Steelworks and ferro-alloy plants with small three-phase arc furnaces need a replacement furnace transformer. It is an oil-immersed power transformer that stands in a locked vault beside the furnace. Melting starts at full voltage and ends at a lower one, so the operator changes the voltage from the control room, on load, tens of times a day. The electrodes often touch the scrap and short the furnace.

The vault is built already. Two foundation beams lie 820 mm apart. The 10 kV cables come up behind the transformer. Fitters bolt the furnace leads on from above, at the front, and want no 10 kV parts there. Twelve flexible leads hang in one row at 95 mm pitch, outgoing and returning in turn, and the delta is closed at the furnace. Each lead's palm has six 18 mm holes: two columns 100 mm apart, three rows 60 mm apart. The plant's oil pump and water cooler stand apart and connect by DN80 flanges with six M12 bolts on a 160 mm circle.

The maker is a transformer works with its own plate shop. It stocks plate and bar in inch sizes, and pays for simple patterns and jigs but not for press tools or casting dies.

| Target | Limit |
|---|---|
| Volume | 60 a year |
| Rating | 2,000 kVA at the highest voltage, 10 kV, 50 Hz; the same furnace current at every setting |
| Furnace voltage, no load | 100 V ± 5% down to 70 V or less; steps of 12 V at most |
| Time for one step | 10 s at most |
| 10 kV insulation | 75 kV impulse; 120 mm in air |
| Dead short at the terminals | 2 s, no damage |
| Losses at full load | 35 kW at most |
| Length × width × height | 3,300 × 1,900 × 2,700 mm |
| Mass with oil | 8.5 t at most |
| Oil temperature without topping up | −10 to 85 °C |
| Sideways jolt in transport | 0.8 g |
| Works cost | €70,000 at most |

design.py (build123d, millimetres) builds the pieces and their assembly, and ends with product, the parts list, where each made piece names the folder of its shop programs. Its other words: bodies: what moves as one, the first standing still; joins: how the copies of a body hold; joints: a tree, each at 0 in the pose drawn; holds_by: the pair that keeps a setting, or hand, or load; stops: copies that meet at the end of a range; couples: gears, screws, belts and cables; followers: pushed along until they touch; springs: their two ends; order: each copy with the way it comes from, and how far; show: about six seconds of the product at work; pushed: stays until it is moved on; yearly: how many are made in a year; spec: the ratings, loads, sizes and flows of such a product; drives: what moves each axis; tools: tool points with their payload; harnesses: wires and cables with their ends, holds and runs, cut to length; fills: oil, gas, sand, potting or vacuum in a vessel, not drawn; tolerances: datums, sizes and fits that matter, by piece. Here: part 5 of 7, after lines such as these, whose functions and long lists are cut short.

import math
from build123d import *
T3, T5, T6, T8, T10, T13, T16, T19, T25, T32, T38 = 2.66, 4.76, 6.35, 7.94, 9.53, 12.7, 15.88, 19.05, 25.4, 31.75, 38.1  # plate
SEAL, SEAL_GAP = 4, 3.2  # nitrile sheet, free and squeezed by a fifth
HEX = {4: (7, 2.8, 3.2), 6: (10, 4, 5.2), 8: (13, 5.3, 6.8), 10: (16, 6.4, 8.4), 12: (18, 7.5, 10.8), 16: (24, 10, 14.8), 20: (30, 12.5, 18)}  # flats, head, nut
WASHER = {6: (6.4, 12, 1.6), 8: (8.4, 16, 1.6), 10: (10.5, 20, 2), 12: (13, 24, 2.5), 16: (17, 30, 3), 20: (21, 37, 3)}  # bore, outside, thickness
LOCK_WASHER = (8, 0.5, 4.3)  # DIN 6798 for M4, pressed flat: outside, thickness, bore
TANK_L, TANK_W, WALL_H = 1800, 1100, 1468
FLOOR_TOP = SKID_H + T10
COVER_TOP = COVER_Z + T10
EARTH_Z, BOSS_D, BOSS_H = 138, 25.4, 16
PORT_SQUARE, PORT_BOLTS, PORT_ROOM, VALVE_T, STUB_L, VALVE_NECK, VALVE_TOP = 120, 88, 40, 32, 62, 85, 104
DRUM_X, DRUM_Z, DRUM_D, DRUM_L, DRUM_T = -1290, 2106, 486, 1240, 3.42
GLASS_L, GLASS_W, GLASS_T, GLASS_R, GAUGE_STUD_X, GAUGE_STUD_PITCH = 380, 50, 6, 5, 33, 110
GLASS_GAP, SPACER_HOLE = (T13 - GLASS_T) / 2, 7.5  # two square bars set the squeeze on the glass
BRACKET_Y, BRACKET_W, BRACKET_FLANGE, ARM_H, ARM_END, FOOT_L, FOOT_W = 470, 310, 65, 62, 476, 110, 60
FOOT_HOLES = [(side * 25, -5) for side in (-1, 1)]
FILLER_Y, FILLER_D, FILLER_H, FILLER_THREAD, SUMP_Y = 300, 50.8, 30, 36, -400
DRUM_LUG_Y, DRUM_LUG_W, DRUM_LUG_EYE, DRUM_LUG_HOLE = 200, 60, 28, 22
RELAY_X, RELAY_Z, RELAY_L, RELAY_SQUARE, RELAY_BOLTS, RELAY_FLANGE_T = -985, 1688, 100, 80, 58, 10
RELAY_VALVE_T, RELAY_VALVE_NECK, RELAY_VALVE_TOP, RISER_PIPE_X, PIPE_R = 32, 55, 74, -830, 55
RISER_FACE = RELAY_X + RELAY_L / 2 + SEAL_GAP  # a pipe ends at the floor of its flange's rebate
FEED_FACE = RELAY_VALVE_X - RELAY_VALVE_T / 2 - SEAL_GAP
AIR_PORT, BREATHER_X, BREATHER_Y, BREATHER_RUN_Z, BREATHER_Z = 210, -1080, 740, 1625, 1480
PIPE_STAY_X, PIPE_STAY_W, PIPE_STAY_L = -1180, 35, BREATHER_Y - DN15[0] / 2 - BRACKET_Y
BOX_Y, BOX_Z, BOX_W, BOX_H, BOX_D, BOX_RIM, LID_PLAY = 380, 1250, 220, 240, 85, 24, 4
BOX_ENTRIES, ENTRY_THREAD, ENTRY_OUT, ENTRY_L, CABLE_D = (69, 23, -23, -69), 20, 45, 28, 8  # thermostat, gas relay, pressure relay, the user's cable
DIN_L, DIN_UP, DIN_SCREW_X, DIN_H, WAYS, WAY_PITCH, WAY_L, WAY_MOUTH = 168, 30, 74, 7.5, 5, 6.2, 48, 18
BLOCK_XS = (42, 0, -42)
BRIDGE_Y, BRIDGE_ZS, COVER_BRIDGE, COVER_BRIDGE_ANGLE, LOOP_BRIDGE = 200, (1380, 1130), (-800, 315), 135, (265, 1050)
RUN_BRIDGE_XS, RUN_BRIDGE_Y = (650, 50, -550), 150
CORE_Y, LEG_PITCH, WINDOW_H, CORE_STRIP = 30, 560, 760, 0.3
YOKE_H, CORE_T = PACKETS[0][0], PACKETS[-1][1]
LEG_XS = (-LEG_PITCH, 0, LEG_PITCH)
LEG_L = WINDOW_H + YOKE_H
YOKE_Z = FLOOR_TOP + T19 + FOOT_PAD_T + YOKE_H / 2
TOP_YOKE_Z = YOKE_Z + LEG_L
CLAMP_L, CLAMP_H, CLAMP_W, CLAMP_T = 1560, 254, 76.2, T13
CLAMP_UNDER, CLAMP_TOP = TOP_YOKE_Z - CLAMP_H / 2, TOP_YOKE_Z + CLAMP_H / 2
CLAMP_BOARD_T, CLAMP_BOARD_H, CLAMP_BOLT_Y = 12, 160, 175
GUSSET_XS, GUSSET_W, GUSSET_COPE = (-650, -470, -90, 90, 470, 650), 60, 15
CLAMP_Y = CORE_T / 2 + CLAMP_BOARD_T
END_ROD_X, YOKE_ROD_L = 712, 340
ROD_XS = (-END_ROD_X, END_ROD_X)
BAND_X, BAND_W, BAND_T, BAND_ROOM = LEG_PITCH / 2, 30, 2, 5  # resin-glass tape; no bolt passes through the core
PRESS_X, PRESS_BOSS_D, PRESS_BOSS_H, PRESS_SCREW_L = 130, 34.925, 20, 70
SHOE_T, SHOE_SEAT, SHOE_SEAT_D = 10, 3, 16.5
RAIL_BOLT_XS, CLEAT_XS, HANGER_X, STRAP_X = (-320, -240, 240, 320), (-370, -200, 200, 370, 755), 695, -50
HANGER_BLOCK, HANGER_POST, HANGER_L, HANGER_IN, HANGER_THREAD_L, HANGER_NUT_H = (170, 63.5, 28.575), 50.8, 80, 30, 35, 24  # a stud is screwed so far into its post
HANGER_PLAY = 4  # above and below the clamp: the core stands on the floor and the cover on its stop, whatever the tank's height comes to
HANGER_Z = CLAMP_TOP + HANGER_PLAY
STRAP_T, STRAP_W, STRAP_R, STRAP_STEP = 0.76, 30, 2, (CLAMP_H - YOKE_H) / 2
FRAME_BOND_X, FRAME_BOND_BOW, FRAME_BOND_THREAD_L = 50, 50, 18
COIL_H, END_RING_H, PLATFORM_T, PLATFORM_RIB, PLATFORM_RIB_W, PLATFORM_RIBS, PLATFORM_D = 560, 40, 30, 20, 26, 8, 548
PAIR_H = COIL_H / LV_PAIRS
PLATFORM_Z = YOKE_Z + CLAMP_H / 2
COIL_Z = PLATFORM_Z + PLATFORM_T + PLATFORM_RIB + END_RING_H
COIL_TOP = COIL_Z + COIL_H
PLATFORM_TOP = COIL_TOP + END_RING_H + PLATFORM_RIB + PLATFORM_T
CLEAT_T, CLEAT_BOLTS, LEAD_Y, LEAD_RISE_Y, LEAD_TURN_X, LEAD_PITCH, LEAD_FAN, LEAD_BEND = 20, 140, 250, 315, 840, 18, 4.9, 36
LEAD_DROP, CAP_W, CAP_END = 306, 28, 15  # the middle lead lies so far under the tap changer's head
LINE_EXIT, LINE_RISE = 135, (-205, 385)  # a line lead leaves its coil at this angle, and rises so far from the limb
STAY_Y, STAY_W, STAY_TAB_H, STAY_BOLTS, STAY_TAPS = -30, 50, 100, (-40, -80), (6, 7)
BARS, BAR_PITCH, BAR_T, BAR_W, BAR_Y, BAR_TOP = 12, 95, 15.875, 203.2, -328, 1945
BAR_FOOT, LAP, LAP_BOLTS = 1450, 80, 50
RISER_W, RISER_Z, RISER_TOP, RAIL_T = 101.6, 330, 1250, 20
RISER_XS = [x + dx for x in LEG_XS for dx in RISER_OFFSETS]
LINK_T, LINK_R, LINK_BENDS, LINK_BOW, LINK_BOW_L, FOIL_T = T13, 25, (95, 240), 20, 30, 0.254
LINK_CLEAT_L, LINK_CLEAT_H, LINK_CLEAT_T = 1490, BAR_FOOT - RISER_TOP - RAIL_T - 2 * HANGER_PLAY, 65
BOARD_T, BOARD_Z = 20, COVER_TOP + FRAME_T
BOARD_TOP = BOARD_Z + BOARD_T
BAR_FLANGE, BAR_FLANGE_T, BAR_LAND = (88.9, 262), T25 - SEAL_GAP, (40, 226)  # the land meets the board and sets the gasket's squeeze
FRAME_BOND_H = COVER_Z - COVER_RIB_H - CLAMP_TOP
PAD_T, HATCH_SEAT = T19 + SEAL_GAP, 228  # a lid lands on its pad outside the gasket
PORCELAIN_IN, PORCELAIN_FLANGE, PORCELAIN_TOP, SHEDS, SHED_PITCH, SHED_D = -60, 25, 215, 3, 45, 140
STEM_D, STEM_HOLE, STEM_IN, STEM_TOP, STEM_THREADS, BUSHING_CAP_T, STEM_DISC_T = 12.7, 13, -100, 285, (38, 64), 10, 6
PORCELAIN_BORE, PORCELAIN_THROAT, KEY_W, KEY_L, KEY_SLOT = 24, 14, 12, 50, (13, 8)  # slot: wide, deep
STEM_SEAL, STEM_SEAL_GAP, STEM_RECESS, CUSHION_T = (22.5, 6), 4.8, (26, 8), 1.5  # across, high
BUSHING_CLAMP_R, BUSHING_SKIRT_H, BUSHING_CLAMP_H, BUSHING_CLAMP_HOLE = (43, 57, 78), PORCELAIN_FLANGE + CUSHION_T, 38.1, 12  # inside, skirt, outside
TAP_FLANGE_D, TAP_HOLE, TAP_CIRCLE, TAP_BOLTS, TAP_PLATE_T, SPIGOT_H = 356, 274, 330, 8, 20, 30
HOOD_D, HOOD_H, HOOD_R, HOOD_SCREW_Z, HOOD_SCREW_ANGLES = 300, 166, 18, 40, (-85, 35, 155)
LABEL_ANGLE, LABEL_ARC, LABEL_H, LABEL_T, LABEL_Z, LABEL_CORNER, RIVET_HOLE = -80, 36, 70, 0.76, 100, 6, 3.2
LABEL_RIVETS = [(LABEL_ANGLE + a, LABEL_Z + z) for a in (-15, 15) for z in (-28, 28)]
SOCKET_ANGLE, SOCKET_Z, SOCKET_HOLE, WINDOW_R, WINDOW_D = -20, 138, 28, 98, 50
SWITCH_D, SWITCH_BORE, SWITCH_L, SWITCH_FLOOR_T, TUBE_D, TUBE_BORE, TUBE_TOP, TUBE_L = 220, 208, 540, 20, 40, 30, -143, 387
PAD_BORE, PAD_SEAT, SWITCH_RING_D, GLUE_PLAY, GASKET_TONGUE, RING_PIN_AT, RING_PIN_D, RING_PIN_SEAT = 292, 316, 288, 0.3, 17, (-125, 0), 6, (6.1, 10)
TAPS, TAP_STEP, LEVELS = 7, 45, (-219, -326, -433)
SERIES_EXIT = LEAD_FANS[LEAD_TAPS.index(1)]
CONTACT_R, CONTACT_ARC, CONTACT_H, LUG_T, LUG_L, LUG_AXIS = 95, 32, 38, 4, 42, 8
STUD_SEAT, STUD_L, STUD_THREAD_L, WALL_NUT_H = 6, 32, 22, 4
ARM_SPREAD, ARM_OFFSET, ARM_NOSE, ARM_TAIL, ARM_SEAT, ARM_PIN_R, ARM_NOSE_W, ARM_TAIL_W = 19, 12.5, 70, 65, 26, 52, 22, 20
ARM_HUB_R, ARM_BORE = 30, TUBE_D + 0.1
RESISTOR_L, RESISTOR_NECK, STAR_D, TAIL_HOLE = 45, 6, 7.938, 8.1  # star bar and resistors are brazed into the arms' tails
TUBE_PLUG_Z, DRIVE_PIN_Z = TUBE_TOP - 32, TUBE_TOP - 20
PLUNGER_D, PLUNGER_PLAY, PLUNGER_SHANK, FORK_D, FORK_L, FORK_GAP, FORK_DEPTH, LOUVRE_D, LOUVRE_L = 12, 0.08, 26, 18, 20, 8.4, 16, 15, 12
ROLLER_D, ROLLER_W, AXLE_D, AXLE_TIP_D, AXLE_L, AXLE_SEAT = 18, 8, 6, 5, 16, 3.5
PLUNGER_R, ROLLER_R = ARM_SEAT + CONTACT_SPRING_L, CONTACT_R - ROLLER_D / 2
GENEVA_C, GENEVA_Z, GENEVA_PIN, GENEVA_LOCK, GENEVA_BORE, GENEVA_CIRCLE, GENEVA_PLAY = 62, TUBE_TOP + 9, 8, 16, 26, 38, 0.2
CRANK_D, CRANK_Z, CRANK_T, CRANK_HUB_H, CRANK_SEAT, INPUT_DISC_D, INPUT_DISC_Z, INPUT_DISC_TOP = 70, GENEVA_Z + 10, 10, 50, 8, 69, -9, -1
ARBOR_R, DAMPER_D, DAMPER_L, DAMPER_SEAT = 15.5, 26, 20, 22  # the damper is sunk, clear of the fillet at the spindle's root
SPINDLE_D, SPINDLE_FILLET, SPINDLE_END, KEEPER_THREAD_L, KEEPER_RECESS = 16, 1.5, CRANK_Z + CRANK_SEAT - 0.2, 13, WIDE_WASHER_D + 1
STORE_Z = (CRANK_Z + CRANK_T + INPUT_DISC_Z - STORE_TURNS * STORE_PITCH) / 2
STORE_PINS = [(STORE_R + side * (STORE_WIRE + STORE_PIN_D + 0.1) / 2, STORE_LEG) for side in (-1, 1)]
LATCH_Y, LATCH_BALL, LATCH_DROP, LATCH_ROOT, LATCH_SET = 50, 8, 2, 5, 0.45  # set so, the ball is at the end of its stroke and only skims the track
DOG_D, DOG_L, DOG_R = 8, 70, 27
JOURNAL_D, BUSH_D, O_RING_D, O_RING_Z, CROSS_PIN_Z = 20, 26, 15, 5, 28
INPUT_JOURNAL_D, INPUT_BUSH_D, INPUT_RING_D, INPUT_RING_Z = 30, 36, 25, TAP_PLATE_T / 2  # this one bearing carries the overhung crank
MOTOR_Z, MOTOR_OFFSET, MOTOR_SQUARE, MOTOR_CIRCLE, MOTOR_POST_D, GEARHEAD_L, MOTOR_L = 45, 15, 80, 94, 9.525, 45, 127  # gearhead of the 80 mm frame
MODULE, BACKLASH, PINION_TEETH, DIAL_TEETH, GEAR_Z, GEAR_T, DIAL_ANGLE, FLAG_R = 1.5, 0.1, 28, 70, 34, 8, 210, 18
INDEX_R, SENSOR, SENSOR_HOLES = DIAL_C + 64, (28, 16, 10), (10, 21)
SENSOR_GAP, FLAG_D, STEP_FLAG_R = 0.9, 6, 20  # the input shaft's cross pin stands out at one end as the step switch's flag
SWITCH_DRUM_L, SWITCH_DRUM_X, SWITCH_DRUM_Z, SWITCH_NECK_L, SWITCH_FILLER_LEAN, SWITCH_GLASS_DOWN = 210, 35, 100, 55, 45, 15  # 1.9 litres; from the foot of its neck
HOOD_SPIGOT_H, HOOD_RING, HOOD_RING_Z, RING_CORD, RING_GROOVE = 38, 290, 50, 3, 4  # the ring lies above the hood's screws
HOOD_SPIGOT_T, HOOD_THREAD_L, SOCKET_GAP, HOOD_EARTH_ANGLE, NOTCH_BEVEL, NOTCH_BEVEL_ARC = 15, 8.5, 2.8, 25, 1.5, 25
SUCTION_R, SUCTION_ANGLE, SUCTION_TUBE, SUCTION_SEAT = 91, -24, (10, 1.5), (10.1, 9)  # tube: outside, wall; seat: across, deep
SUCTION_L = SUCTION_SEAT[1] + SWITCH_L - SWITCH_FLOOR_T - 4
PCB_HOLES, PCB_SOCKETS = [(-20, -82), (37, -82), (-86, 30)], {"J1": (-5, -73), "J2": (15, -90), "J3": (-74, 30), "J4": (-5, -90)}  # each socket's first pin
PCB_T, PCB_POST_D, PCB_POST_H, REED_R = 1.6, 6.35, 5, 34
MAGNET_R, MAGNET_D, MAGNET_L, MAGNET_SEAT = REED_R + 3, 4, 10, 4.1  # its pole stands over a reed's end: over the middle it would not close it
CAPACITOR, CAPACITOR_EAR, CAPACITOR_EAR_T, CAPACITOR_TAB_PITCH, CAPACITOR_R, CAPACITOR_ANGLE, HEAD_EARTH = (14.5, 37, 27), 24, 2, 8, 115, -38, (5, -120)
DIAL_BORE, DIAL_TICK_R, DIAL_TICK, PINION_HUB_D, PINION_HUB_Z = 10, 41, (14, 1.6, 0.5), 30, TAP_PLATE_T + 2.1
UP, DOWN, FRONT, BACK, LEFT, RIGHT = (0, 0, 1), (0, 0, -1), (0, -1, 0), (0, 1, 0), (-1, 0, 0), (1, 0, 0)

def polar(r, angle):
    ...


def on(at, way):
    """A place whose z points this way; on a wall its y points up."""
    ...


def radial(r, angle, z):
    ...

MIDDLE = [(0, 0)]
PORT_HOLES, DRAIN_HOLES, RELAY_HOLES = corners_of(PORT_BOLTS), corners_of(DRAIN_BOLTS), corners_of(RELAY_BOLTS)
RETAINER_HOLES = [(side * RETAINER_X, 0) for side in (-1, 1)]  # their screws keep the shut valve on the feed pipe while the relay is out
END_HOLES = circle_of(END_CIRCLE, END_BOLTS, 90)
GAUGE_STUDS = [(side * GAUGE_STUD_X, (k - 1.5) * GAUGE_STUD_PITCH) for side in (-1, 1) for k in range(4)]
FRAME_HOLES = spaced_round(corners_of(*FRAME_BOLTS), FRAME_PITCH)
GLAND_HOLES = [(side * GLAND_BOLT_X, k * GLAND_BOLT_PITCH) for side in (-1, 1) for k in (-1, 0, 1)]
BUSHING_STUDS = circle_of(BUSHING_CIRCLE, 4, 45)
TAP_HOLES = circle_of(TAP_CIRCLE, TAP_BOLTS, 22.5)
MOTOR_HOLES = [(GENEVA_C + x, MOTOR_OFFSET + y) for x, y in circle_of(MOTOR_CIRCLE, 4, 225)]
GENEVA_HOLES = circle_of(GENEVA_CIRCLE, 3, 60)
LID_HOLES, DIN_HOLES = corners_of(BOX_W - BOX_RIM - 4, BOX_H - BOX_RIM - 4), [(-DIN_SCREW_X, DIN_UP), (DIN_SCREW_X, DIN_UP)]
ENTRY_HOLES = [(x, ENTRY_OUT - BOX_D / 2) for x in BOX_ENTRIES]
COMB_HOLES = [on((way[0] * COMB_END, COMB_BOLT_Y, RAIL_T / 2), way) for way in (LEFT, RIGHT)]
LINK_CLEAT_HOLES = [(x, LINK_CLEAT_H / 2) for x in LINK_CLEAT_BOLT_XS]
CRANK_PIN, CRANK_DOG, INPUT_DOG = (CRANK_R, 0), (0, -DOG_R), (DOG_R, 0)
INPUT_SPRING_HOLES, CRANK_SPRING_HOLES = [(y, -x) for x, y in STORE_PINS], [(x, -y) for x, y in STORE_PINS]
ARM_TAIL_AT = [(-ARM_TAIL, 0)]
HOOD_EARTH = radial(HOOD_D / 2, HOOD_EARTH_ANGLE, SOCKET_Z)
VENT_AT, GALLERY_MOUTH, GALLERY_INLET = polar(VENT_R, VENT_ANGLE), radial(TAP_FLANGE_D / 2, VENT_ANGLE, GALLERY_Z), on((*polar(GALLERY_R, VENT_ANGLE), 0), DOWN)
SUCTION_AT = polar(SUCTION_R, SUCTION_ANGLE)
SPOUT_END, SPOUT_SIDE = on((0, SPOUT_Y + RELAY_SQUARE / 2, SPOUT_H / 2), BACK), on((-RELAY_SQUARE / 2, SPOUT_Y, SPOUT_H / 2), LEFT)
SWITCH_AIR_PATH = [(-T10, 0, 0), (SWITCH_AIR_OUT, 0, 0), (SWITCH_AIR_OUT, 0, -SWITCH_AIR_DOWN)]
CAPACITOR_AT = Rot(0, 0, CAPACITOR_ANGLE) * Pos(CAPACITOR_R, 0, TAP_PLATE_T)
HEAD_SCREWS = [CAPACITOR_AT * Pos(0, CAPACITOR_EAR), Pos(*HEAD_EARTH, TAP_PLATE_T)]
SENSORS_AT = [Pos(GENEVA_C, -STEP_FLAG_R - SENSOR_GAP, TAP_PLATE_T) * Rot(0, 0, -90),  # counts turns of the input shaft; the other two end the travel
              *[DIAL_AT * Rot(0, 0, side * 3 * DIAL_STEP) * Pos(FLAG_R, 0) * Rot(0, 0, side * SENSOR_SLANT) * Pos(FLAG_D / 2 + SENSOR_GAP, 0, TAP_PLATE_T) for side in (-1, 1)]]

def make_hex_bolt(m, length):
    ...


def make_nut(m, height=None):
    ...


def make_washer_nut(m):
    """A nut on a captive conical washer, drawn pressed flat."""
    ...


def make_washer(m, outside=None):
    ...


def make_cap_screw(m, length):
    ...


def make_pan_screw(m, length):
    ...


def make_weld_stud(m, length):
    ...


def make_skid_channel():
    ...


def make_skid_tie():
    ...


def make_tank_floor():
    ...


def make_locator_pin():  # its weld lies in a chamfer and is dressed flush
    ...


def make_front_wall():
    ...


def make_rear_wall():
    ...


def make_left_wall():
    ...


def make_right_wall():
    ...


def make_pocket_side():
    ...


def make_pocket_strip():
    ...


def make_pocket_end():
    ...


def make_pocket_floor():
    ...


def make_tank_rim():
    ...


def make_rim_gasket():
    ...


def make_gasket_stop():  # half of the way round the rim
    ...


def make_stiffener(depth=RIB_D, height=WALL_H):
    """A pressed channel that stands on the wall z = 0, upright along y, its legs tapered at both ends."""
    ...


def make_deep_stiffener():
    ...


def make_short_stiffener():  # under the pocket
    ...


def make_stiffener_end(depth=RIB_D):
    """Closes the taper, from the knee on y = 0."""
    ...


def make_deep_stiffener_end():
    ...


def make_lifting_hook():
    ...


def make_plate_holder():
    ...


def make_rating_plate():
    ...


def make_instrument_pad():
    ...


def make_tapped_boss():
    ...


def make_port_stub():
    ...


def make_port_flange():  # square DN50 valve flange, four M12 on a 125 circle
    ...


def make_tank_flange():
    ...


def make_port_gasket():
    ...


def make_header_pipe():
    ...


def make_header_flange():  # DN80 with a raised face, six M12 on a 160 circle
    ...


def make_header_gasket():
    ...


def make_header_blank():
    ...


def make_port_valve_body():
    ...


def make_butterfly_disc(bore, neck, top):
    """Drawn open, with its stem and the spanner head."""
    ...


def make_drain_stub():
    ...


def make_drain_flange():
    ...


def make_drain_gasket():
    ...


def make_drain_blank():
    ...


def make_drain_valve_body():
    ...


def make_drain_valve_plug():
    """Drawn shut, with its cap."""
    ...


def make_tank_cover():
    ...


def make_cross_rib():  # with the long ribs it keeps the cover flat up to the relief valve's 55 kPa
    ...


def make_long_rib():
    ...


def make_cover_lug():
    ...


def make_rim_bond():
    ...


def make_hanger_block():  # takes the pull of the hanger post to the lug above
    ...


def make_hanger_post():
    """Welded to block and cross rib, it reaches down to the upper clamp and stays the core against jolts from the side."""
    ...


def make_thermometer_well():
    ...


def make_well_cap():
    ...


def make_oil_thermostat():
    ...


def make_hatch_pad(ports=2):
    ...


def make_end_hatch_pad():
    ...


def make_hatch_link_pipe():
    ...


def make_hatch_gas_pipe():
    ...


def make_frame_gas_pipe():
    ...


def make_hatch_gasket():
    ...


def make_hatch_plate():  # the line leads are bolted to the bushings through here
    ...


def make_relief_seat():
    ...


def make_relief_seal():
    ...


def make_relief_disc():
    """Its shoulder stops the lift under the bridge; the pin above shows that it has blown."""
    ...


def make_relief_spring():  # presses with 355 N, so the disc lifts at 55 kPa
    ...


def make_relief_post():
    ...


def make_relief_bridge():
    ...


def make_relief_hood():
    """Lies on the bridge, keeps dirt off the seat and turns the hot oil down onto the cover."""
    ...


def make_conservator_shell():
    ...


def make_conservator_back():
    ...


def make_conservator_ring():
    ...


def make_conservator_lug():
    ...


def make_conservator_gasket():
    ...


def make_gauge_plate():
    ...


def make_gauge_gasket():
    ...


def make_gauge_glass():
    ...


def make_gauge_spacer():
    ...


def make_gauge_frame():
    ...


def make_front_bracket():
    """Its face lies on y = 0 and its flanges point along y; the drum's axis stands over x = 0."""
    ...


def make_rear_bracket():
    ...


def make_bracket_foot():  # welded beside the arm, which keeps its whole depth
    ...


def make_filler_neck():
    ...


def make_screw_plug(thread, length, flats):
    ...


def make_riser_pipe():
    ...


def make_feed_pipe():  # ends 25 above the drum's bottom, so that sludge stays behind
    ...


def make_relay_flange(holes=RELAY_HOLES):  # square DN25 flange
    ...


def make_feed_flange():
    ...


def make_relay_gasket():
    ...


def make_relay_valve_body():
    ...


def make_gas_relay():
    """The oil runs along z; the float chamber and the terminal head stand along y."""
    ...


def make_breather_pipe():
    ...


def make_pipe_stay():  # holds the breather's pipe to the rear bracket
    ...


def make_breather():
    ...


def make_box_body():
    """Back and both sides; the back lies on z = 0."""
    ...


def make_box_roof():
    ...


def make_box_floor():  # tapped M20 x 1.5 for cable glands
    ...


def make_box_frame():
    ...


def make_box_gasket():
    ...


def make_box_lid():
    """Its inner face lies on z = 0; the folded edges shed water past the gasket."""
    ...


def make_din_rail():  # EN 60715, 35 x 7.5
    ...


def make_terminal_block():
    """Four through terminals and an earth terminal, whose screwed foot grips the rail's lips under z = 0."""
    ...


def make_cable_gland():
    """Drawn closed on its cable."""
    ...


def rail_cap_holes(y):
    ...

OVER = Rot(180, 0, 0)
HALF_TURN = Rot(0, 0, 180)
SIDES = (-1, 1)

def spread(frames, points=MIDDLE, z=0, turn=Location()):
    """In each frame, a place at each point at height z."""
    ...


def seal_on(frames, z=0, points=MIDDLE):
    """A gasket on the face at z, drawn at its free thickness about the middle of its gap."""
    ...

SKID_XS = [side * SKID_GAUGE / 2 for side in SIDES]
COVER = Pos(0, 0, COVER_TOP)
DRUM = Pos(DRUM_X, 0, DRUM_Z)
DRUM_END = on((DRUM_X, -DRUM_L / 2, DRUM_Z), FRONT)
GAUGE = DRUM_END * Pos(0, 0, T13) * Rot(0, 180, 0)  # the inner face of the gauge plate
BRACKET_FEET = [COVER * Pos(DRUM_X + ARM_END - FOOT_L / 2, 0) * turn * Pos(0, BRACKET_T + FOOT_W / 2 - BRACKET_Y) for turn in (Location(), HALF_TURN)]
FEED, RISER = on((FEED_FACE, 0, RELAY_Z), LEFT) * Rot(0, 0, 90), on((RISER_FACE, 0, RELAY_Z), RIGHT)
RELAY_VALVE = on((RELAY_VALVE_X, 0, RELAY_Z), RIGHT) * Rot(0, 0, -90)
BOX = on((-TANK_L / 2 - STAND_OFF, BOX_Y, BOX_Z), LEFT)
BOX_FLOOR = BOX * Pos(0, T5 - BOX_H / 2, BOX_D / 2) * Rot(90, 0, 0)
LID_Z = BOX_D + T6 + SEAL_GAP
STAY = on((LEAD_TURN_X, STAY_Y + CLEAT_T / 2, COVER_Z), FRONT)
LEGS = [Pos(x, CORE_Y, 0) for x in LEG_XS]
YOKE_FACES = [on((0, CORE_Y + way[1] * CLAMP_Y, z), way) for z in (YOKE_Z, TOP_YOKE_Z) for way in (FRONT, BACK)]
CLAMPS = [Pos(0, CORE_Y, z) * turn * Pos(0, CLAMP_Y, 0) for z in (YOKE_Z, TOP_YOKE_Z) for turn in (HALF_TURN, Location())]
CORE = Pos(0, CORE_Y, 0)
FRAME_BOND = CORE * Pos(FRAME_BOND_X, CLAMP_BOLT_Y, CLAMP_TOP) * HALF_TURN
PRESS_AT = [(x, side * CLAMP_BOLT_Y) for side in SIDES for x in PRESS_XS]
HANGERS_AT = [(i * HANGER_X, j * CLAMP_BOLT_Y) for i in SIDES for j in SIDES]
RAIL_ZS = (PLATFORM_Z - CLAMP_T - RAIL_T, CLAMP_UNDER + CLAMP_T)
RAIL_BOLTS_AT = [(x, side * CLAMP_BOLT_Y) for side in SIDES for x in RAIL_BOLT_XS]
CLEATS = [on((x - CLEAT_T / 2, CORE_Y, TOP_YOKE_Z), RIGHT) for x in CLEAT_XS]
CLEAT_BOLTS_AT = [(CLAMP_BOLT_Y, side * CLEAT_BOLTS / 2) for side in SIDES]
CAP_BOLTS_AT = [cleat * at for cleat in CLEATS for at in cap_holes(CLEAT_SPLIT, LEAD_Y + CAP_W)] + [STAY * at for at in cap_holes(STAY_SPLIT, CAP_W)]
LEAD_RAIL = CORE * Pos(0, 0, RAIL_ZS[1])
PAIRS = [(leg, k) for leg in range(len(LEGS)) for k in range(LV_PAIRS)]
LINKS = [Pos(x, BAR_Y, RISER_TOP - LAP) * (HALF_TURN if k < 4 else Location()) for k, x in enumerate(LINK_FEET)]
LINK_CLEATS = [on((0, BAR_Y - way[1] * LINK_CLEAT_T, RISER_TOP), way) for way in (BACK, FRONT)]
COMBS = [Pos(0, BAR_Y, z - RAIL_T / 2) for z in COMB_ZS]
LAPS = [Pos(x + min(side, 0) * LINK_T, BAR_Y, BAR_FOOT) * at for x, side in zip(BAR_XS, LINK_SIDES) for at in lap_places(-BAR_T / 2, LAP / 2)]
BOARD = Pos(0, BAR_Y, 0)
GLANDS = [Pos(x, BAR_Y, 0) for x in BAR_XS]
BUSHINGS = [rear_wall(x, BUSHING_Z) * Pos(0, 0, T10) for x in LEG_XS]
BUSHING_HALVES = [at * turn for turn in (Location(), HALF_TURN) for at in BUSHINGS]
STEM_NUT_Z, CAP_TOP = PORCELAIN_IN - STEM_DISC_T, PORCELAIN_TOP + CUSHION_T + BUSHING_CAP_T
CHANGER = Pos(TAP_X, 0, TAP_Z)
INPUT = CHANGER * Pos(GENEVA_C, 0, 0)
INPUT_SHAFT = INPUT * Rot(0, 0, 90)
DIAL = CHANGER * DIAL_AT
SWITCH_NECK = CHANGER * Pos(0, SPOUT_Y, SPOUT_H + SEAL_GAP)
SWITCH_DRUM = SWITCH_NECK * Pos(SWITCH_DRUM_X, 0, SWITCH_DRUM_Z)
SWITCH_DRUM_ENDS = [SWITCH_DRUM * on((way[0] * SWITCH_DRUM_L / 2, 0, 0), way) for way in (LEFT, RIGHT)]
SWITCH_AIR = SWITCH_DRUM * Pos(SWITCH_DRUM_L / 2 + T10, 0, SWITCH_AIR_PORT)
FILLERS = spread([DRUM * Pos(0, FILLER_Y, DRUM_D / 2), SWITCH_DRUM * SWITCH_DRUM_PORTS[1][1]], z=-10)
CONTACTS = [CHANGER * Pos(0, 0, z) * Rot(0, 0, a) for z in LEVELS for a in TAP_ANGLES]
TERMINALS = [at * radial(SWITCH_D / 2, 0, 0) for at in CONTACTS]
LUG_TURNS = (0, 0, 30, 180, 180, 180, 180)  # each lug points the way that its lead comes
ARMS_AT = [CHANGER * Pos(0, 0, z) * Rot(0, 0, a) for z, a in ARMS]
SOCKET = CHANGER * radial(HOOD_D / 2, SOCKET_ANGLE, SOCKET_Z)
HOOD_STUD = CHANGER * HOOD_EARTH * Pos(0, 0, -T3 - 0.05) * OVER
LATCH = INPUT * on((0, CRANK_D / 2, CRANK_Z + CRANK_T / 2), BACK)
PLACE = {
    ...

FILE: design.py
    "Conservator lug": [DRUM * on((-T8 / 2, side * DRUM_LUG_Y, DRUM_D / 2), RIGHT) for side in SIDES],
    "Conservator gasket": seal_on(DRUM_END, T13 - SEAL_GAP),
    "Gauge plate": spread(DRUM_END, z=T13),
    "Gauge plate bolt": spread(DRUM_END, END_HOLES, T13 + T6),
    "Gauge gasket": [GAUGE * Pos(0, 0, z + (GLASS_GAP - SEAL) / 2) for z in (0, GLASS_GAP + GLASS_T)],
    "Gauge glass": spread(GAUGE, z=GLASS_GAP),
    "Gauge spacer": spread(GAUGE, [(side * GAUGE_STUD_X, 0) for side in SIDES]),
    "Gauge frame": spread(GAUGE, z=T13),
    "Gauge stud": spread(GAUGE, GAUGE_STUDS),
    "Gauge nut": spread(GAUGE, GAUGE_STUDS, T13 + T6),
    "Front bracket": [Pos(DRUM_X, -BRACKET_Y, COVER_TOP)],
    "Rear bracket": [Pos(DRUM_X, BRACKET_Y, COVER_TOP)],
    "Bracket foot": BRACKET_FEET,
    "Bracket stud": spread(BRACKET_FEET, FOOT_HOLES),
    "Bracket nut": spread(BRACKET_FEET, FOOT_HOLES, T16),
    "Filler neck": FILLERS,
    "Filler plug": spread(FILLERS, z=FILLER_H),
    "Sump plug": spread(DRUM, [(0, SUMP_Y)], DRUM_T - DRUM_D / 2 - BOSS_H, OVER),
    "Feed pipe": [Pos(FEED_FACE, 0, RELAY_Z)],
    "Riser pipe": [Pos(RISER_FACE, 0, RELAY_Z)],
    "Feed flange": spread(FEED, MIDDLE, T13 - SEAL_GAP, OVER),
    "Relay flange": spread([RISER, SWITCH_NECK], MIDDLE, T13 - SEAL_GAP, OVER),
    "Relay gasket": seal_on([SWITCH_NECK, RISER, FEED], -SEAL_GAP) + seal_on(RELAY_VALVE, RELAY_VALVE_T / 2 - SEAL_GAP),
    "Relay valve body": [RELAY_VALVE],
    "Relay valve disc": [RELAY_VALVE],
    "Gas relay": [on((RELAY_X, 0, RELAY_Z), RIGHT)],
    "Relay bolt": spread([RISER, SWITCH_NECK], RELAY_HOLES, T13 - SEAL_GAP) + spread(FEED, RETAINER_HOLES, T13 - SEAL_GAP),
    "Relay valve bolt": spread(FEED, RELAY_HOLES, T13 - SEAL_GAP),
    "Breather pipe": [DRUM * Pos(0, DRUM_L / 2, AIR_PORT)],
    "Pipe stay": [Pos(PIPE_STAY_X, BRACKET_Y + PIPE_STAY_L / 2, BREATHER_RUN_Z - T13 / 2)],
    "Breather": [Pos(BREATHER_X, BREATHER_Y, BREATHER_Z)],
    # marshalling box
    "Box body": [BOX],
    "Box roof": spread(BOX_FLOOR, z=T5 - BOX_H),
    "Box floor": [BOX_FLOOR],
    "Box frame": spread(BOX, z=BOX_D),
    "Box gasket": seal_on(BOX, BOX_D + T6),
    "Box lid": spread(BOX, z=LID_Z),
    "Lid screw": spread(BOX, LID_HOLES, LID_Z + T3),
    "DIN rail": spread(BOX, [(0, DIN_UP)], T3),
    "DIN rail screw": spread(BOX, DIN_HOLES, T3 + 1),
    "Terminal block": spread(BOX, [(x, DIN_UP) for x in BLOCK_XS], T3 + DIN_H),
    "Cable gland": spread(BOX_FLOOR, ENTRY_HOLES[:-1], T5),
    "Entry plug": spread(BOX_FLOOR, ENTRY_HOLES[-1:], T5),
    "Cable bridge": [*[on((-TANK_L / 2, BRIDGE_Y, z), LEFT) for z in BRIDGE_ZS], COVER * Pos(*COVER_BRIDGE) * Rot(0, 0, COVER_BRIDGE_ANGLE),
                     on((-TANK_L / 2, *LOOP_BRIDGE), LEFT) * Rot(0, 0, 90), *spread(COVER, [(x, RUN_BRIDGE_Y) for x in RUN_BRIDGE_XS], 0, Rot(0, 0, 90))],
    # core and frame
    "Core foot": spread(CORE, [(x, 0) for x in SKID_XS], FLOOR_TOP),
    "Foot pad": spread(CORE, [(x, 0) for x in SKID_XS], FLOOR_TOP + T19),
    "Foot bolt": spread(CORE, [(x, side * CLAMP_BOLT_Y) for x in SKID_XS for side in SIDES], FLOOR_TOP + T19 + CLAMP_T),
    "Core yoke": [Pos(0, CORE_Y, YOKE_Z)],
    "Top yoke": [Pos(0, CORE_Y, TOP_YOKE_Z)],
    "Outer limb": [Pos(-LEG_PITCH, CORE_Y, YOKE_Z) * HALF_TURN, Pos(LEG_PITCH, CORE_Y, YOKE_Z)],
    "Centre limb": [Pos(0, CORE_Y, YOKE_Z)],
    "Clamp board": spread(YOKE_FACES, z=-CLAMP_BOARD_T),
    "Tie strip": spread(YOKE_FACES[:2], [(x, LEG_L / 2) for x in LEG_XS], -CLAMP_BOARD_T),
    "Tie bar": spread(YOKE_FACES[:2], [(x, LEG_L / 2) for x in LEG_XS], -T10),
    "Tie pin": spread(YOKE_FACES, [(x, 0) for x in LEG_XS], 0.5 - T10),
    "Lower clamp": CLAMPS[:2],
    "Upper clamp": CLAMPS[2:],
    "Clamp gusset": [clamp * on((x - T10 / 2, CLAMP_T, 0), RIGHT) for clamp in CLAMPS for x in GUSSET_XS],
    "Limb band": spread(LEGS, z=PLATFORM_Z),
    "Yoke band": [on((side * BAND_X, CORE_Y, z), RIGHT) for z in (YOKE_Z, TOP_YOKE_Z) for side in SIDES],
    "Yoke rod": spread(YOKE_FACES[::2], [(x, 0) for x in ROD_XS], YOKE_ROD_L / 2 - CLAMP_Y),
    "Yoke nut": spread(YOKE_FACES, [(x, 0) for x in ROD_XS], CLAMP_T),
    "Press boss": spread(CORE, PRESS_AT, CLAMP_UNDER + CLAMP_T),
    "Press nut": spread(CORE, PRESS_AT, CLAMP_UNDER + CLAMP_T + PRESS_BOSS_H),
    "Press screw": spread(CORE, PRESS_AT, PLATFORM_TOP + SHOE_T - SHOE_SEAT + PRESS_SCREW_L),
    "Press shoe": spread(CORE, PRESS_AT, PLATFORM_TOP),
    "Earth strap": [Pos(STRAP_X, CORE_Y, TOP_YOKE_Z + YOKE_H / 2) * HALF_TURN],
    "Frame bond": [FRAME_BOND],
    "Strap bolt": spread(CORE, [(x, CLAMP_BOLT_Y) for x in (STRAP_X, FRAME_BOND_X)], CLAMP_TOP + STRAP_T) + spread(FRAME_BOND, MIDDLE, FRAME_BOND_H - STRAP_T, OVER),
    "Hanger stud": spread(CORE, HANGERS_AT, HANGER_Z + HANGER_IN),
    "Hanger nut": spread(CORE, HANGERS_AT, CLAMP_TOP - CLAMP_T - HANGER_PLAY, OVER),
    # windings
    "Coil platform": spread(LEGS, z=PLATFORM_Z) + spread(LEGS, MIDDLE, PLATFORM_TOP, OVER),
    "Core cylinder": spread(LEGS, z=COIL_Z),
    "Tap winding": spread(LEGS, z=COIL_Z),
    "Tap end ring": [at for z in (COIL_Z - END_RING_H, COIL_TOP) for at in spread(LEGS, MIDDLE, z, Rot(0, 0, 90))],
    "HV cylinder": spread(LEGS, z=COIL_Z),
    "HV end ring": spread(LEGS, MIDDLE, COIL_Z - END_RING_H, Rot(0, 0, SERIES_EXIT)) + spread(LEGS, MIDDLE, COIL_TOP, Rot(0, 0, LINE_EXIT)),
    "HV winding": spread(LEGS, z=COIL_Z),
    "LV cylinder": spread(LEGS, z=COIL_Z),
    "LV end ring": spread(LEGS, z=COIL_Z - END_RING_H),
    "LV top ring": spread(LEGS, MIDDLE, COIL_TOP, Rot(0, 0, SERIES_EXIT)),
    "LV winding": [LEGS[leg] * Pos(0, 0, COIL_Z + (k + k % 2) * PAIR_H) * Rot(0, k % 2 * 180, 0) for leg, k in PAIRS],
    "Cleat tab": spread(CLEATS, [(CLAMP_BOLT_Y, 0)], -T10),
    "Lead cleat": CLEATS,
    "Cleat cap": spread(CLEATS, [(LEAD_Y, 0)]),
    "Lead rail": [LEAD_RAIL],
    "Inner rail cap": [LEAD_RAIL],
    "Outer rail cap": [LEAD_RAIL],
    "Rail cap bolt": [LEAD_RAIL * at for at in rail_cap_holes(LINE_RISE[1] + CAP_W)],
    "Stay tab": spread(STAY, [(0, -STAY_TAB_H / 2)], -T10),
    "Lead stay": [STAY],
    "Stay cap": [STAY],
    "Cap bolt": CAP_BOLTS_AT,
    "Cap nut": spread(CAP_BOLTS_AT, MIDDLE, -2 * CAP_W, OVER) + [LEAD_RAIL * at * OVER for at in rail_cap_holes(LEAD_RISE_Y - CAP_W)],
    "Cleat bolt": spread(CLEATS, CLEAT_BOLTS_AT, CLEAT_T) + spread(STAY, [(0, v) for v in STAY_BOLTS], CLEAT_T),
    # low-voltage bars
    "Riser rail": [Pos(0, BAR_Y, z) for z in RAIL_ZS],
    "Rail bolt": spread(CORE, RAIL_BOLTS_AT[:4], RAIL_ZS[0], OVER) + spread(CORE, RAIL_BOLTS_AT, RAIL_ZS[1] + RAIL_T),
    "Riser bar": [Pos(x, BAR_Y, RISER_Z) for x in RISER_XS[1:-1]],
    "End riser bar": [Pos(side * RISER_XS[-1], BAR_Y, RISER_Z) for side in SIDES],
    "Riser comb": COMBS,
    "Comb bolt": [comb * at for comb in COMBS for at in COMB_HOLES],
    "Cranked link": LINKS[:4] + LINKS[8:],
    "Straight link": LINKS[4:8],
    "Front link cleat": LINK_CLEATS[:1],
    "Rear link cleat": LINK_CLEATS[1:],
    "Link cleat bolt": spread(LINK_CLEATS[0], LINK_CLEAT_HOLES, 0, OVER),
    "Link cleat nut": spread(LINK_CLEATS[0], LINK_CLEAT_HOLES, 2 * LINK_CLEAT_T),
    "Link rail": [Pos(0, BAR_Y, BAR_FOOT - HANGER_PLAY - RAIL_T)],
    "Link bolt": LAPS,
    "Link nut": spread(LAPS, MIDDLE, -BAR_T - LINK_T, OVER),
    "Terminal frame": spread(BOARD, z=COVER_TOP),
    "Board gasket": seal_on(BOARD, COVER_TOP + T25),
    "Terminal board": spread(BOARD, z=BOARD_Z),
    "Board bolt": spread(BOARD, FRAME_HOLES, BOARD_TOP),
    "Terminal bar": spread(GLANDS, z=BAR_FOOT),
    "Bar flange": spread(GLANDS, z=BOARD_Z - SEAL_GAP - BAR_FLANGE_T),
    "Bar gasket": seal_on(GLANDS, BOARD_Z - SEAL_GAP),
    "Bar collar": spread(GLANDS, z=BOARD_TOP),
    "Gland plate": spread(GLANDS, z=BOARD_TOP),
    "Gland bolt": spread(GLANDS, GLAND_HOLES, BOARD_TOP + T13),
    # high-voltage bushings
    "Bushing pad": spread(BUSHINGS, z=-T10),
    "Bushing stud": spread(BUSHINGS, BUSHING_STUDS),
    "Bushing gasket": seal_on(BUSHINGS),
    "Bushing porcelain": BUSHINGS,
    "Bushing clamp": BUSHING_HALVES,
    "Clamp cushion": spread(BUSHING_HALVES, z=PORCELAIN_FLANGE),
    "Bushing nut": spread(BUSHINGS, BUSHING_STUDS, BUSHING_CLAMP_H),
    "Bushing stem": spread(BUSHINGS, z=STEM_IN),
    "Stem key": spread(BUSHINGS, z=PORCELAIN_IN + (KEY_SLOT[1] - T5) / 2),
    "Stem disc": spread(BUSHINGS, z=STEM_NUT_Z),
    "Line lug": spread(BUSHINGS, MIDDLE, STEM_NUT_Z - HEX[12][2], OVER),
    "Line lug nut": spread(BUSHINGS, MIDDLE, STEM_NUT_Z - HEX[12][2] - LUG_T, OVER),
    "Stem seal": spread(BUSHINGS, z=PORCELAIN_TOP - STEM_RECESS[1] + (STEM_SEAL_GAP - STEM_SEAL[1]) / 2),
    "Cap washer": spread(BUSHINGS, z=PORCELAIN_TOP),
    "Bushing cap": spread(BUSHINGS, z=PORCELAIN_TOP + CUSHION_T),
    "Stem nut": [at for z, turn in ((STEM_NUT_Z, OVER), (CAP_TOP, Location()), (CAP_TOP + HEX[12][2], Location()))
                 for at in spread(BUSHINGS, MIDDLE, z, turn)],
    # tap changer
    "Changer pad": spread(CHANGER, z=-PAD_T),
    "Changer gasket": seal_on(CHANGER, -SEAL_GAP),
    "Head plate": [CHANGER],
    "Head bolt": spread(CHANGER, TAP_HOLES, TAP_PLATE_T),
    "Hood": [CHANGER],
    "Hood O-ring": spread(CHANGER, z=HOOD_RING_Z),
    "Hood screw": [CHANGER * radial(HOOD_D / 2, a, HOOD_SCREW_Z) for a in HOOD_SCREW_ANGLES],
    "Hood label": [CHANGER],
    "Label rivet": [CHANGER * radial(HOOD_D / 2 + LABEL_T + 0.02, a, z) for a, z in LABEL_RIVETS],
    "Dial window": spread(CHANGER, [polar(WINDOW_R, DIAL_ANGLE)], TAP_PLATE_T + HOOD_H),
    "Control socket": spread(SOCKET, z=SOCKET_GAP),
    "Socket gasket": spread(SOCKET, z=SOCKET_GAP + 0.3 - SEAL),
    "Socket nut": spread(SOCKET, z=-T3 - 6),
    "Switch vent": spread(CHANGER, [VENT_AT], TAP_PLATE_T),
    "Switch drum": [SWITCH_DRUM],
    "Switch drum neck": [SWITCH_NECK],
    "Switch drum end": SWITCH_DRUM_ENDS[:1],
    "Switch drum back": SWITCH_DRUM_ENDS[1:],
    "Sight glass": spread(SWITCH_DRUM_ENDS[0], [(0, -SWITCH_GLASS_DOWN)], T10),
    "Switch breather pipe": [SWITCH_AIR],
    "Switch breather": [SWITCH_AIR * Pos(*SWITCH_AIR_PATH[-1])],
    "Bursting disc": [CHANGER * SPOUT_END],
    "Pressure relay": [CHANGER * SPOUT_SIDE],
    "Gallery plug": [CHANGER * GALLERY_MOUTH],

    "Suction tube": spread(CHANGER, [SUCTION_AT], SUCTION_SEAT[1] - SUCTION_L),
    "Suction screw": spread(CHANGER, [SUCTION_AT], TAP_PLATE_T),
    "Shaft bush": [CHANGER],
    "Shaft O-ring": spread(CHANGER, z=O_RING_Z),
    "Input bush": [INPUT],
    "Input O-ring": spread(INPUT, z=INPUT_RING_Z),
    "Motor case": spread(INPUT, z=MOTOR_Z),
    "Motor shaft": spread(INPUT, z=MOTOR_Z),
    "Motor post": spread(CHANGER, MOTOR_HOLES, TAP_PLATE_T),
    "Motor screw": spread(CHANGER, MOTOR_HOLES, MOTOR_Z + GEARHEAD_L),
    "Input shaft": [INPUT_SHAFT],
    "Cross pin": [at * on((0, -out, CROSS_PIN_Z), BACK) for at, out in ((CHANGER, PINION_HUB_D / 2), (INPUT, STEP_FLAG_R))],
    "Store spring": spread(INPUT, z=STORE_Z),
    "Spring pin": spread(INPUT, STORE_PINS, -15) + spread(INPUT, CRANK_SPRING_HOLES, CRANK_Z + 1),
    "Release dog": spread(INPUT_SHAFT, [INPUT_DOG], INPUT_DISC_TOP - DOG_L) + spread(INPUT, [CRANK_DOG], CRANK_Z),
    "Geneva crank": spread(INPUT, z=CRANK_Z),
    "Crank damper": spread(INPUT, z=CRANK_Z + CRANK_HUB_H - DAMPER_SEAT),
    "Crank pin": spread(INPUT, [CRANK_PIN], GENEVA_Z),
    "Keeper washer": spread(INPUT, MIDDLE, SPINDLE_END, OVER) + spread(DIAL, z=GEAR_Z + GEAR_T + 0.2),
    "Keeper screw": spread(INPUT, MIDDLE, SPINDLE_END - WASHER[6][2], OVER) + spread(DIAL, z=GEAR_Z + GEAR_T + 0.2 + WASHER[6][2]),
    "Latch post": spread(INPUT, [(0, LATCH_Y)]),
    "Latch body": spread(LATCH, z=LATCH_SET),
    "Latch ball": spread(LATCH, z=LATCH_BALL / 2 - LATCH_DROP),
    "Main shaft": [CHANGER],
    "Geneva wheel": spread(CHANGER, z=GENEVA_Z),
    "Wheel screw": spread(CHANGER, GENEVA_HOLES, GENEVA_Z + T8),
    "Dial pinion": [CHANGER * Rot(0, 0, DIAL_ANGLE + 180 / PINION_TEETH)],
    "Dial wheel": [DIAL],
    "Dial post": [DIAL],
    "Dial flag": spread(DIAL, [(FLAG_R, 0)], GEAR_Z + GEAR_T - 20),
    "Dial magnet": spread(DIAL, [(-MAGNET_R, 0)], GEAR_Z + GEAR_T - MAGNET_L),
    "Index pin": spread(CHANGER, [polar(INDEX_R, DIAL_ANGLE)], TAP_PLATE_T + HOOD_SPIGOT_H - 8),
    "Position sensor": [CHANGER * at for at in SENSORS_AT],
    "Sensor screw": spread([CHANGER * at for at in SENSORS_AT], [(x, 0) for x in SENSOR_HOLES], SENSOR[2]),
    "Board post": spread(CHANGER, PCB_HOLES, TAP_PLATE_T),
    "Position board": spread(CHANGER, z=TAP_PLATE_T + PCB_POST_H),
    "Board screw": spread(CHANGER, PCB_HOLES, TAP_PLATE_T + PCB_POST_H + PCB_T),
    "Motor capacitor": [CHANGER * CAPACITOR_AT],
    "Capacitor screw": spread(CHANGER * HEAD_SCREWS[0], z=CAPACITOR_EAR_T),
    "Earth lock washer": [CHANGER * HEAD_SCREWS[1], HOOD_STUD],
    "Earth screw": spread(CHANGER * HEAD_SCREWS[1], z=LOCK_WASHER[1]) + [CHANGER * HOOD_EARTH],
    "Earth nut": spread(HOOD_STUD, z=LOCK_WASHER[1]),
    "Switch cylinder": [CHANGER],
    "Switch ring": spread(CHANGER, z=-PAD_T),
    "Ring pin": spread(CHANGER, [RING_PIN_AT], -16),
    "Switch floor": spread(CHANGER, z=-SWITCH_L),
    "Fixed contact": CONTACTS,
    "Contact stud": [at * radial(SWITCH_BORE / 2 - STUD_SEAT, 0, 0) for at in CONTACTS],
    "Wall nut": TERMINALS,
    "Tap lug": [at * Pos(0, 0, WALL_NUT_H) * Rot(0, 0, LUG_TURNS[k % TAPS]) for k, at in enumerate(TERMINALS)],
    "Tap lug nut": spread(TERMINALS, z=WALL_NUT_H + LUG_T),
    "Switch tube": [CHANGER],
    "Drive pin": [CHANGER * on((0, -TUBE_D / 2, DRIVE_PIN_Z), BACK)],
    "Contact arm": ARMS_AT,
    "Arm pin": [at * on((0, -ARM_HUB_R, 0), BACK) for at in ARMS_AT],
    "Contact sleeve": [at * radial(ARM_NOSE - LOUVRE_L, 0, 0) for at in ARMS_AT],
    "Contact plunger": [at * radial(PLUNGER_R, 0, 0) for at in ARMS_AT],
    "Contact roller": spread(ARMS_AT, [(ROLLER_R, 0)], -FORK_GAP / 2),
    "Roller axle": spread(ARMS_AT, [(ROLLER_R, 0)], -AXLE_L / 2),
    "Contact spring": [at * radial(ARM_SEAT, 0, 0) for at in ARMS_AT],
    "Plunger pin": spread(ARMS_AT, [(ARM_PIN_R, 0)], -9),
    "Star bar": spread(ARMS_AT[1], ARM_TAIL_AT, T19 / 2, OVER),
    "Transition resistor": spread(ARMS_AT[::2], ARM_TAIL_AT, -T19 / 2 - RESISTOR_NECK, OVER),
    "Resistor strap": [at * Rot(0, 0, ARM_SPREAD / 2) * OVER * Pos(-polar(ARM_TAIL, ARM_SPREAD / 2)[0], 0, T19 / 2 + RESISTOR_NECK + RESISTOR_L) for at in ARMS_AT[::2]],
}


def copies(name, piece):
    return [place * piece for place in PLACE[name]]


if __name__ == "__main__":
    assembly = Compound(children=[
        *copies("Skid channel", make_skid_channel()),  # Skid channel
        *copies("Skid tie", make_skid_tie()),  # Skid tie
        *copies("Tank floor", make_tank_floor()),  # Tank floor
        *copies("Locator pin", make_locator_pin()),  # Locator pin
        *copies("Front wall", make_front_wall()),  # Front wall
        *copies("Rear wall", make_rear_wall()),  # Rear wall
        *copies("Left wall", make_left_wall()),  # Left wall
        *copies("Right wall", make_right_wall()),  # Right wall
        *copies("Pocket side", make_pocket_side()),  # Pocket side
        *copies("Pocket strip", make_pocket_strip()),  # Pocket strip
        *copies("Pocket end", make_pocket_end()),  # Pocket end
        *copies("Pocket floor", make_pocket_floor()),  # Pocket floor
        *copies("Tank rim", make_tank_rim()),  # Tank rim
        *copies("Gasket stop", make_gasket_stop()),  # Gasket stop
        *copies("Stiffener", make_stiffener()),  # Stiffener
        *copies("Deep stiffener", make_deep_stiffener()),  # Deep stiffener
        *copies("Short stiffener", make_short_stiffener()),  # Short stiffener
        *copies("Stiffener end", make_stiffener_end()),  # Stiffener end
        *copies("Deep stiffener end", make_deep_stiffener_end()),  # Deep stiffener end
        *copies("Lifting hook", make_lifting_hook()),  # Lifting hook
        *copies("Plate holder", make_plate_holder()),  # Plate holder
        *copies("Rating plate", make_rating_plate()),  # Rating plate
        *copies("Plate screw", make_pan_screw(4, 8)),  # Plate screw
        *copies("Instrument pad", make_instrument_pad()),  # Instrument pad
        *copies("Tapped boss", make_tapped_boss()),  # Tapped boss
        *copies("Earth washer", make_washer(12)),  # Earth washer
        *copies("Earth bolt", make_hex_bolt(12, 16)),  # Earth bolt
        *copies("Port stub", make_port_stub()),  # Port stub
        *copies("Tank flange", make_tank_flange()),  # Tank flange
        *copies("Port flange", make_port_flange()),  # Port flange
        *copies("Port gasket", make_port_gasket()),  # Port gasket
        *copies("Port valve body", make_port_valve_body()),  # Port valve body
        *copies("Port valve disc", make_butterfly_disc(50, VALVE_NECK, VALVE_TOP)),  # Port valve disc
        *copies("Valve screw", make_cap_screw(10, 35)),  # Valve screw
        *copies("Port bolt", make_hex_bolt(12, 30)),  # Port bolt
        *copies("Header pipe", make_header_pipe()),  # Header pipe
        *copies("Header flange", make_header_flange()),  # Header flange
        *copies("Header gasket", make_header_gasket()),  # Header gasket
        *copies("Header blank", make_header_blank()),  # Header blank
        *copies("Header bolt", make_hex_bolt(12, 45)),  # Header bolt
        *copies("Header nut", make_nut(12)),  # Header nut
        *copies("Drain stub", make_drain_stub()),  # Drain stub
        *copies("Drain flange", make_drain_flange()),  # Drain flange
        *copies("Drain gasket", make_drain_gasket()),  # Drain gasket
        *copies("Drain valve body", make_drain_valve_body()),  # Drain valve body
        *copies("Drain valve plug", make_drain_valve_plug()),  # Drain valve plug
        *copies("Drain blank", make_drain_blank()),  # Drain blank
        *copies("Drain bolt", make_hex_bolt(8, 25)),  # Drain bolt
        *copies("Drain blank bolt", make_hex_bolt(8, 20)),  # Drain blank bolt
        *copies("Rim gasket", make_rim_gasket()),  # Rim gasket
        *copies("Tank cover", make_tank_cover()),  # Tank cover
        *copies("Cross rib", make_cross_rib()),  # Cross rib
        *copies("Long rib", make_long_rib()),  # Long rib
        *copies("Rim bond", make_rim_bond()),  # Rim bond
        *copies("Rim bolt", make_hex_bolt(12, 50)),  # Rim bolt
        *copies("Rim nut", make_washer_nut(12)),  # Rim nut
        *copies("Cover lug", make_cover_lug()),  # Cover lug
        *copies("Hanger block", make_hanger_block()),  # Hanger block
        *copies("Hanger post", make_hanger_post()),  # Hanger post
        *copies("Thermometer well", make_thermometer_well()),  # Thermometer well
        *copies("Well cap", make_well_cap()),  # Well cap
        *copies("Oil thermostat", make_oil_thermostat()),  # Oil thermostat
        *copies("Hatch pad", make_hatch_pad()),  # Hatch pad
        *copies("End hatch pad", make_end_hatch_pad()),  # End hatch pad
        *copies("Hatch link pipe", make_hatch_link_pipe()),  # Hatch link pipe
        *copies("Hatch gas pipe", make_hatch_gas_pipe()),  # Hatch gas pipe
        *copies("Frame gas pipe", make_frame_gas_pipe()),  # Frame gas pipe
        *copies("Hatch gasket", make_hatch_gasket()),  # Hatch gasket
        *copies("Hatch plate", make_hatch_plate()),  # Hatch plate
        *copies("Hatch bolt", make_hex_bolt(10, 30)),  # Hatch bolt
        *copies("Relief seat", make_relief_seat()),  # Relief seat
        *copies("Relief seat bolt", make_hex_bolt(10, 40)),  # Relief seat bolt
        *copies("Relief seal", make_relief_seal()),  # Relief seal
        *copies("Relief disc", make_relief_disc()),  # Relief disc
        *copies("Relief spring", make_relief_spring()),  # Relief spring
        *copies("Relief post", make_relief_post()),  # Relief post
        *copies("Relief bridge", make_relief_bridge()),  # Relief bridge
        *copies("Relief hood", make_relief_hood()),  # Relief hood
        *copies("Bridge bolt", make_hex_bolt(8, 80)),  # Bridge bolt
        *copies("Bleed screw", make_screw_plug(8, 9, 10)),  # Bleed screw
        *copies("Conservator shell", make_conservator_shell()),  # Conservator shell
        *copies("Conservator back", make_conservator_back()),  # Conservator back
        *copies("Conservator ring", make_conservator_ring()),  # Conservator ring
        *copies("Conservator lug", make_conservator_lug()),  # Conservator lug
        *copies("Conservator gasket", make_conservator_gasket()),  # Conservator gasket
        *copies("Gauge plate", make_gauge_plate()),  # Gauge plate
        *copies("Gauge plate bolt", make_hex_bolt(8, 20)),  # Gauge plate bolt
        *copies("Gauge gasket", make_gauge_gasket()),  # Gauge gasket
        *copies("Gauge glass", make_gauge_glass()),  # Gauge glass
        *copies("Gauge spacer", make_gauge_spacer()),  # Gauge spacer
        *copies("Gauge frame", make_gauge_frame()),  # Gauge frame
        *copies("Gauge stud", make_weld_stud(6, 25)),  # Gauge stud
        *copies("Gauge nut", make_nut(6)),  # Gauge nut
        *copies("Front bracket", make_front_bracket()),  # Front bracket
        *copies("Rear bracket", make_rear_bracket()),  # Rear bracket
        *copies("Bracket foot", make_bracket_foot()),  # Bracket foot
        *copies("Bracket stud", make_weld_stud(12, 35)),  # Bracket stud
        *copies("Bracket nut", make_washer_nut(12)),  # Bracket nut
        *copies("Filler neck", make_filler_neck()),  # Filler neck
        *copies("Filler plug", make_screw_plug(FILLER_THREAD, 16, 24)),  # Filler plug
        *copies("Sump plug", make_screw_plug(12, 12, 13)),  # Sump plug
        *copies("Feed pipe", make_feed_pipe()),  # Feed pipe
        *copies("Riser pipe", make_riser_pipe()),  # Riser pipe
        *copies("Feed flange", make_feed_flange()),  # Feed flange
        *copies("Relay flange", make_relay_flange()),  # Relay flange
        *copies("Relay gasket", make_relay_gasket()),  # Relay gasket
        *copies("Relay valve body", make_relay_valve_body()),  # Relay valve body
        *copies("Relay valve disc", make_butterfly_disc(25, RELAY_VALVE_NECK, RELAY_VALVE_TOP)),  # Relay valve disc
        *copies("Gas relay", make_gas_relay()),  # Gas relay
        *copies("Relay bolt", make_hex_bolt(8, 25)),  # Relay bolt
        *copies("Relay valve bolt", make_hex_bolt(8, 55)),  # Relay valve bolt
        *copies("Breather pipe", make_breather_pipe()),  # Breather pipe
        *copies("Pipe stay", make_pipe_stay()),  # Pipe stay
        *copies("Breather", make_breather()),  # Breather
        *copies("Box body", make_box_body()),  # Box body
        *copies("Box roof", make_box_roof()),  # Box roof
        *copies("Box floor", make_box_floor()),  # Box floor
        *copies("Box frame", make_box_frame()),  # Box frame
        *copies("Box gasket", make_box_gasket()),  # Box gasket
        *copies("Box lid", make_box_lid()),  # Box lid
        *copies("Lid screw", make_pan_screw(6, 12)),  # Lid screw
        *copies("DIN rail", make_din_rail()),  # DIN rail
        *copies("DIN rail screw", make_pan_screw(5, 8)),  # DIN rail screw
        *copies("Terminal block", make_terminal_block()),  # Terminal block
        *copies("Cable gland", make_cable_gland()),  # Cable gland
        *copies("Entry plug", make_screw_plug(ENTRY_THREAD, 8, 19)),  # Entry plug
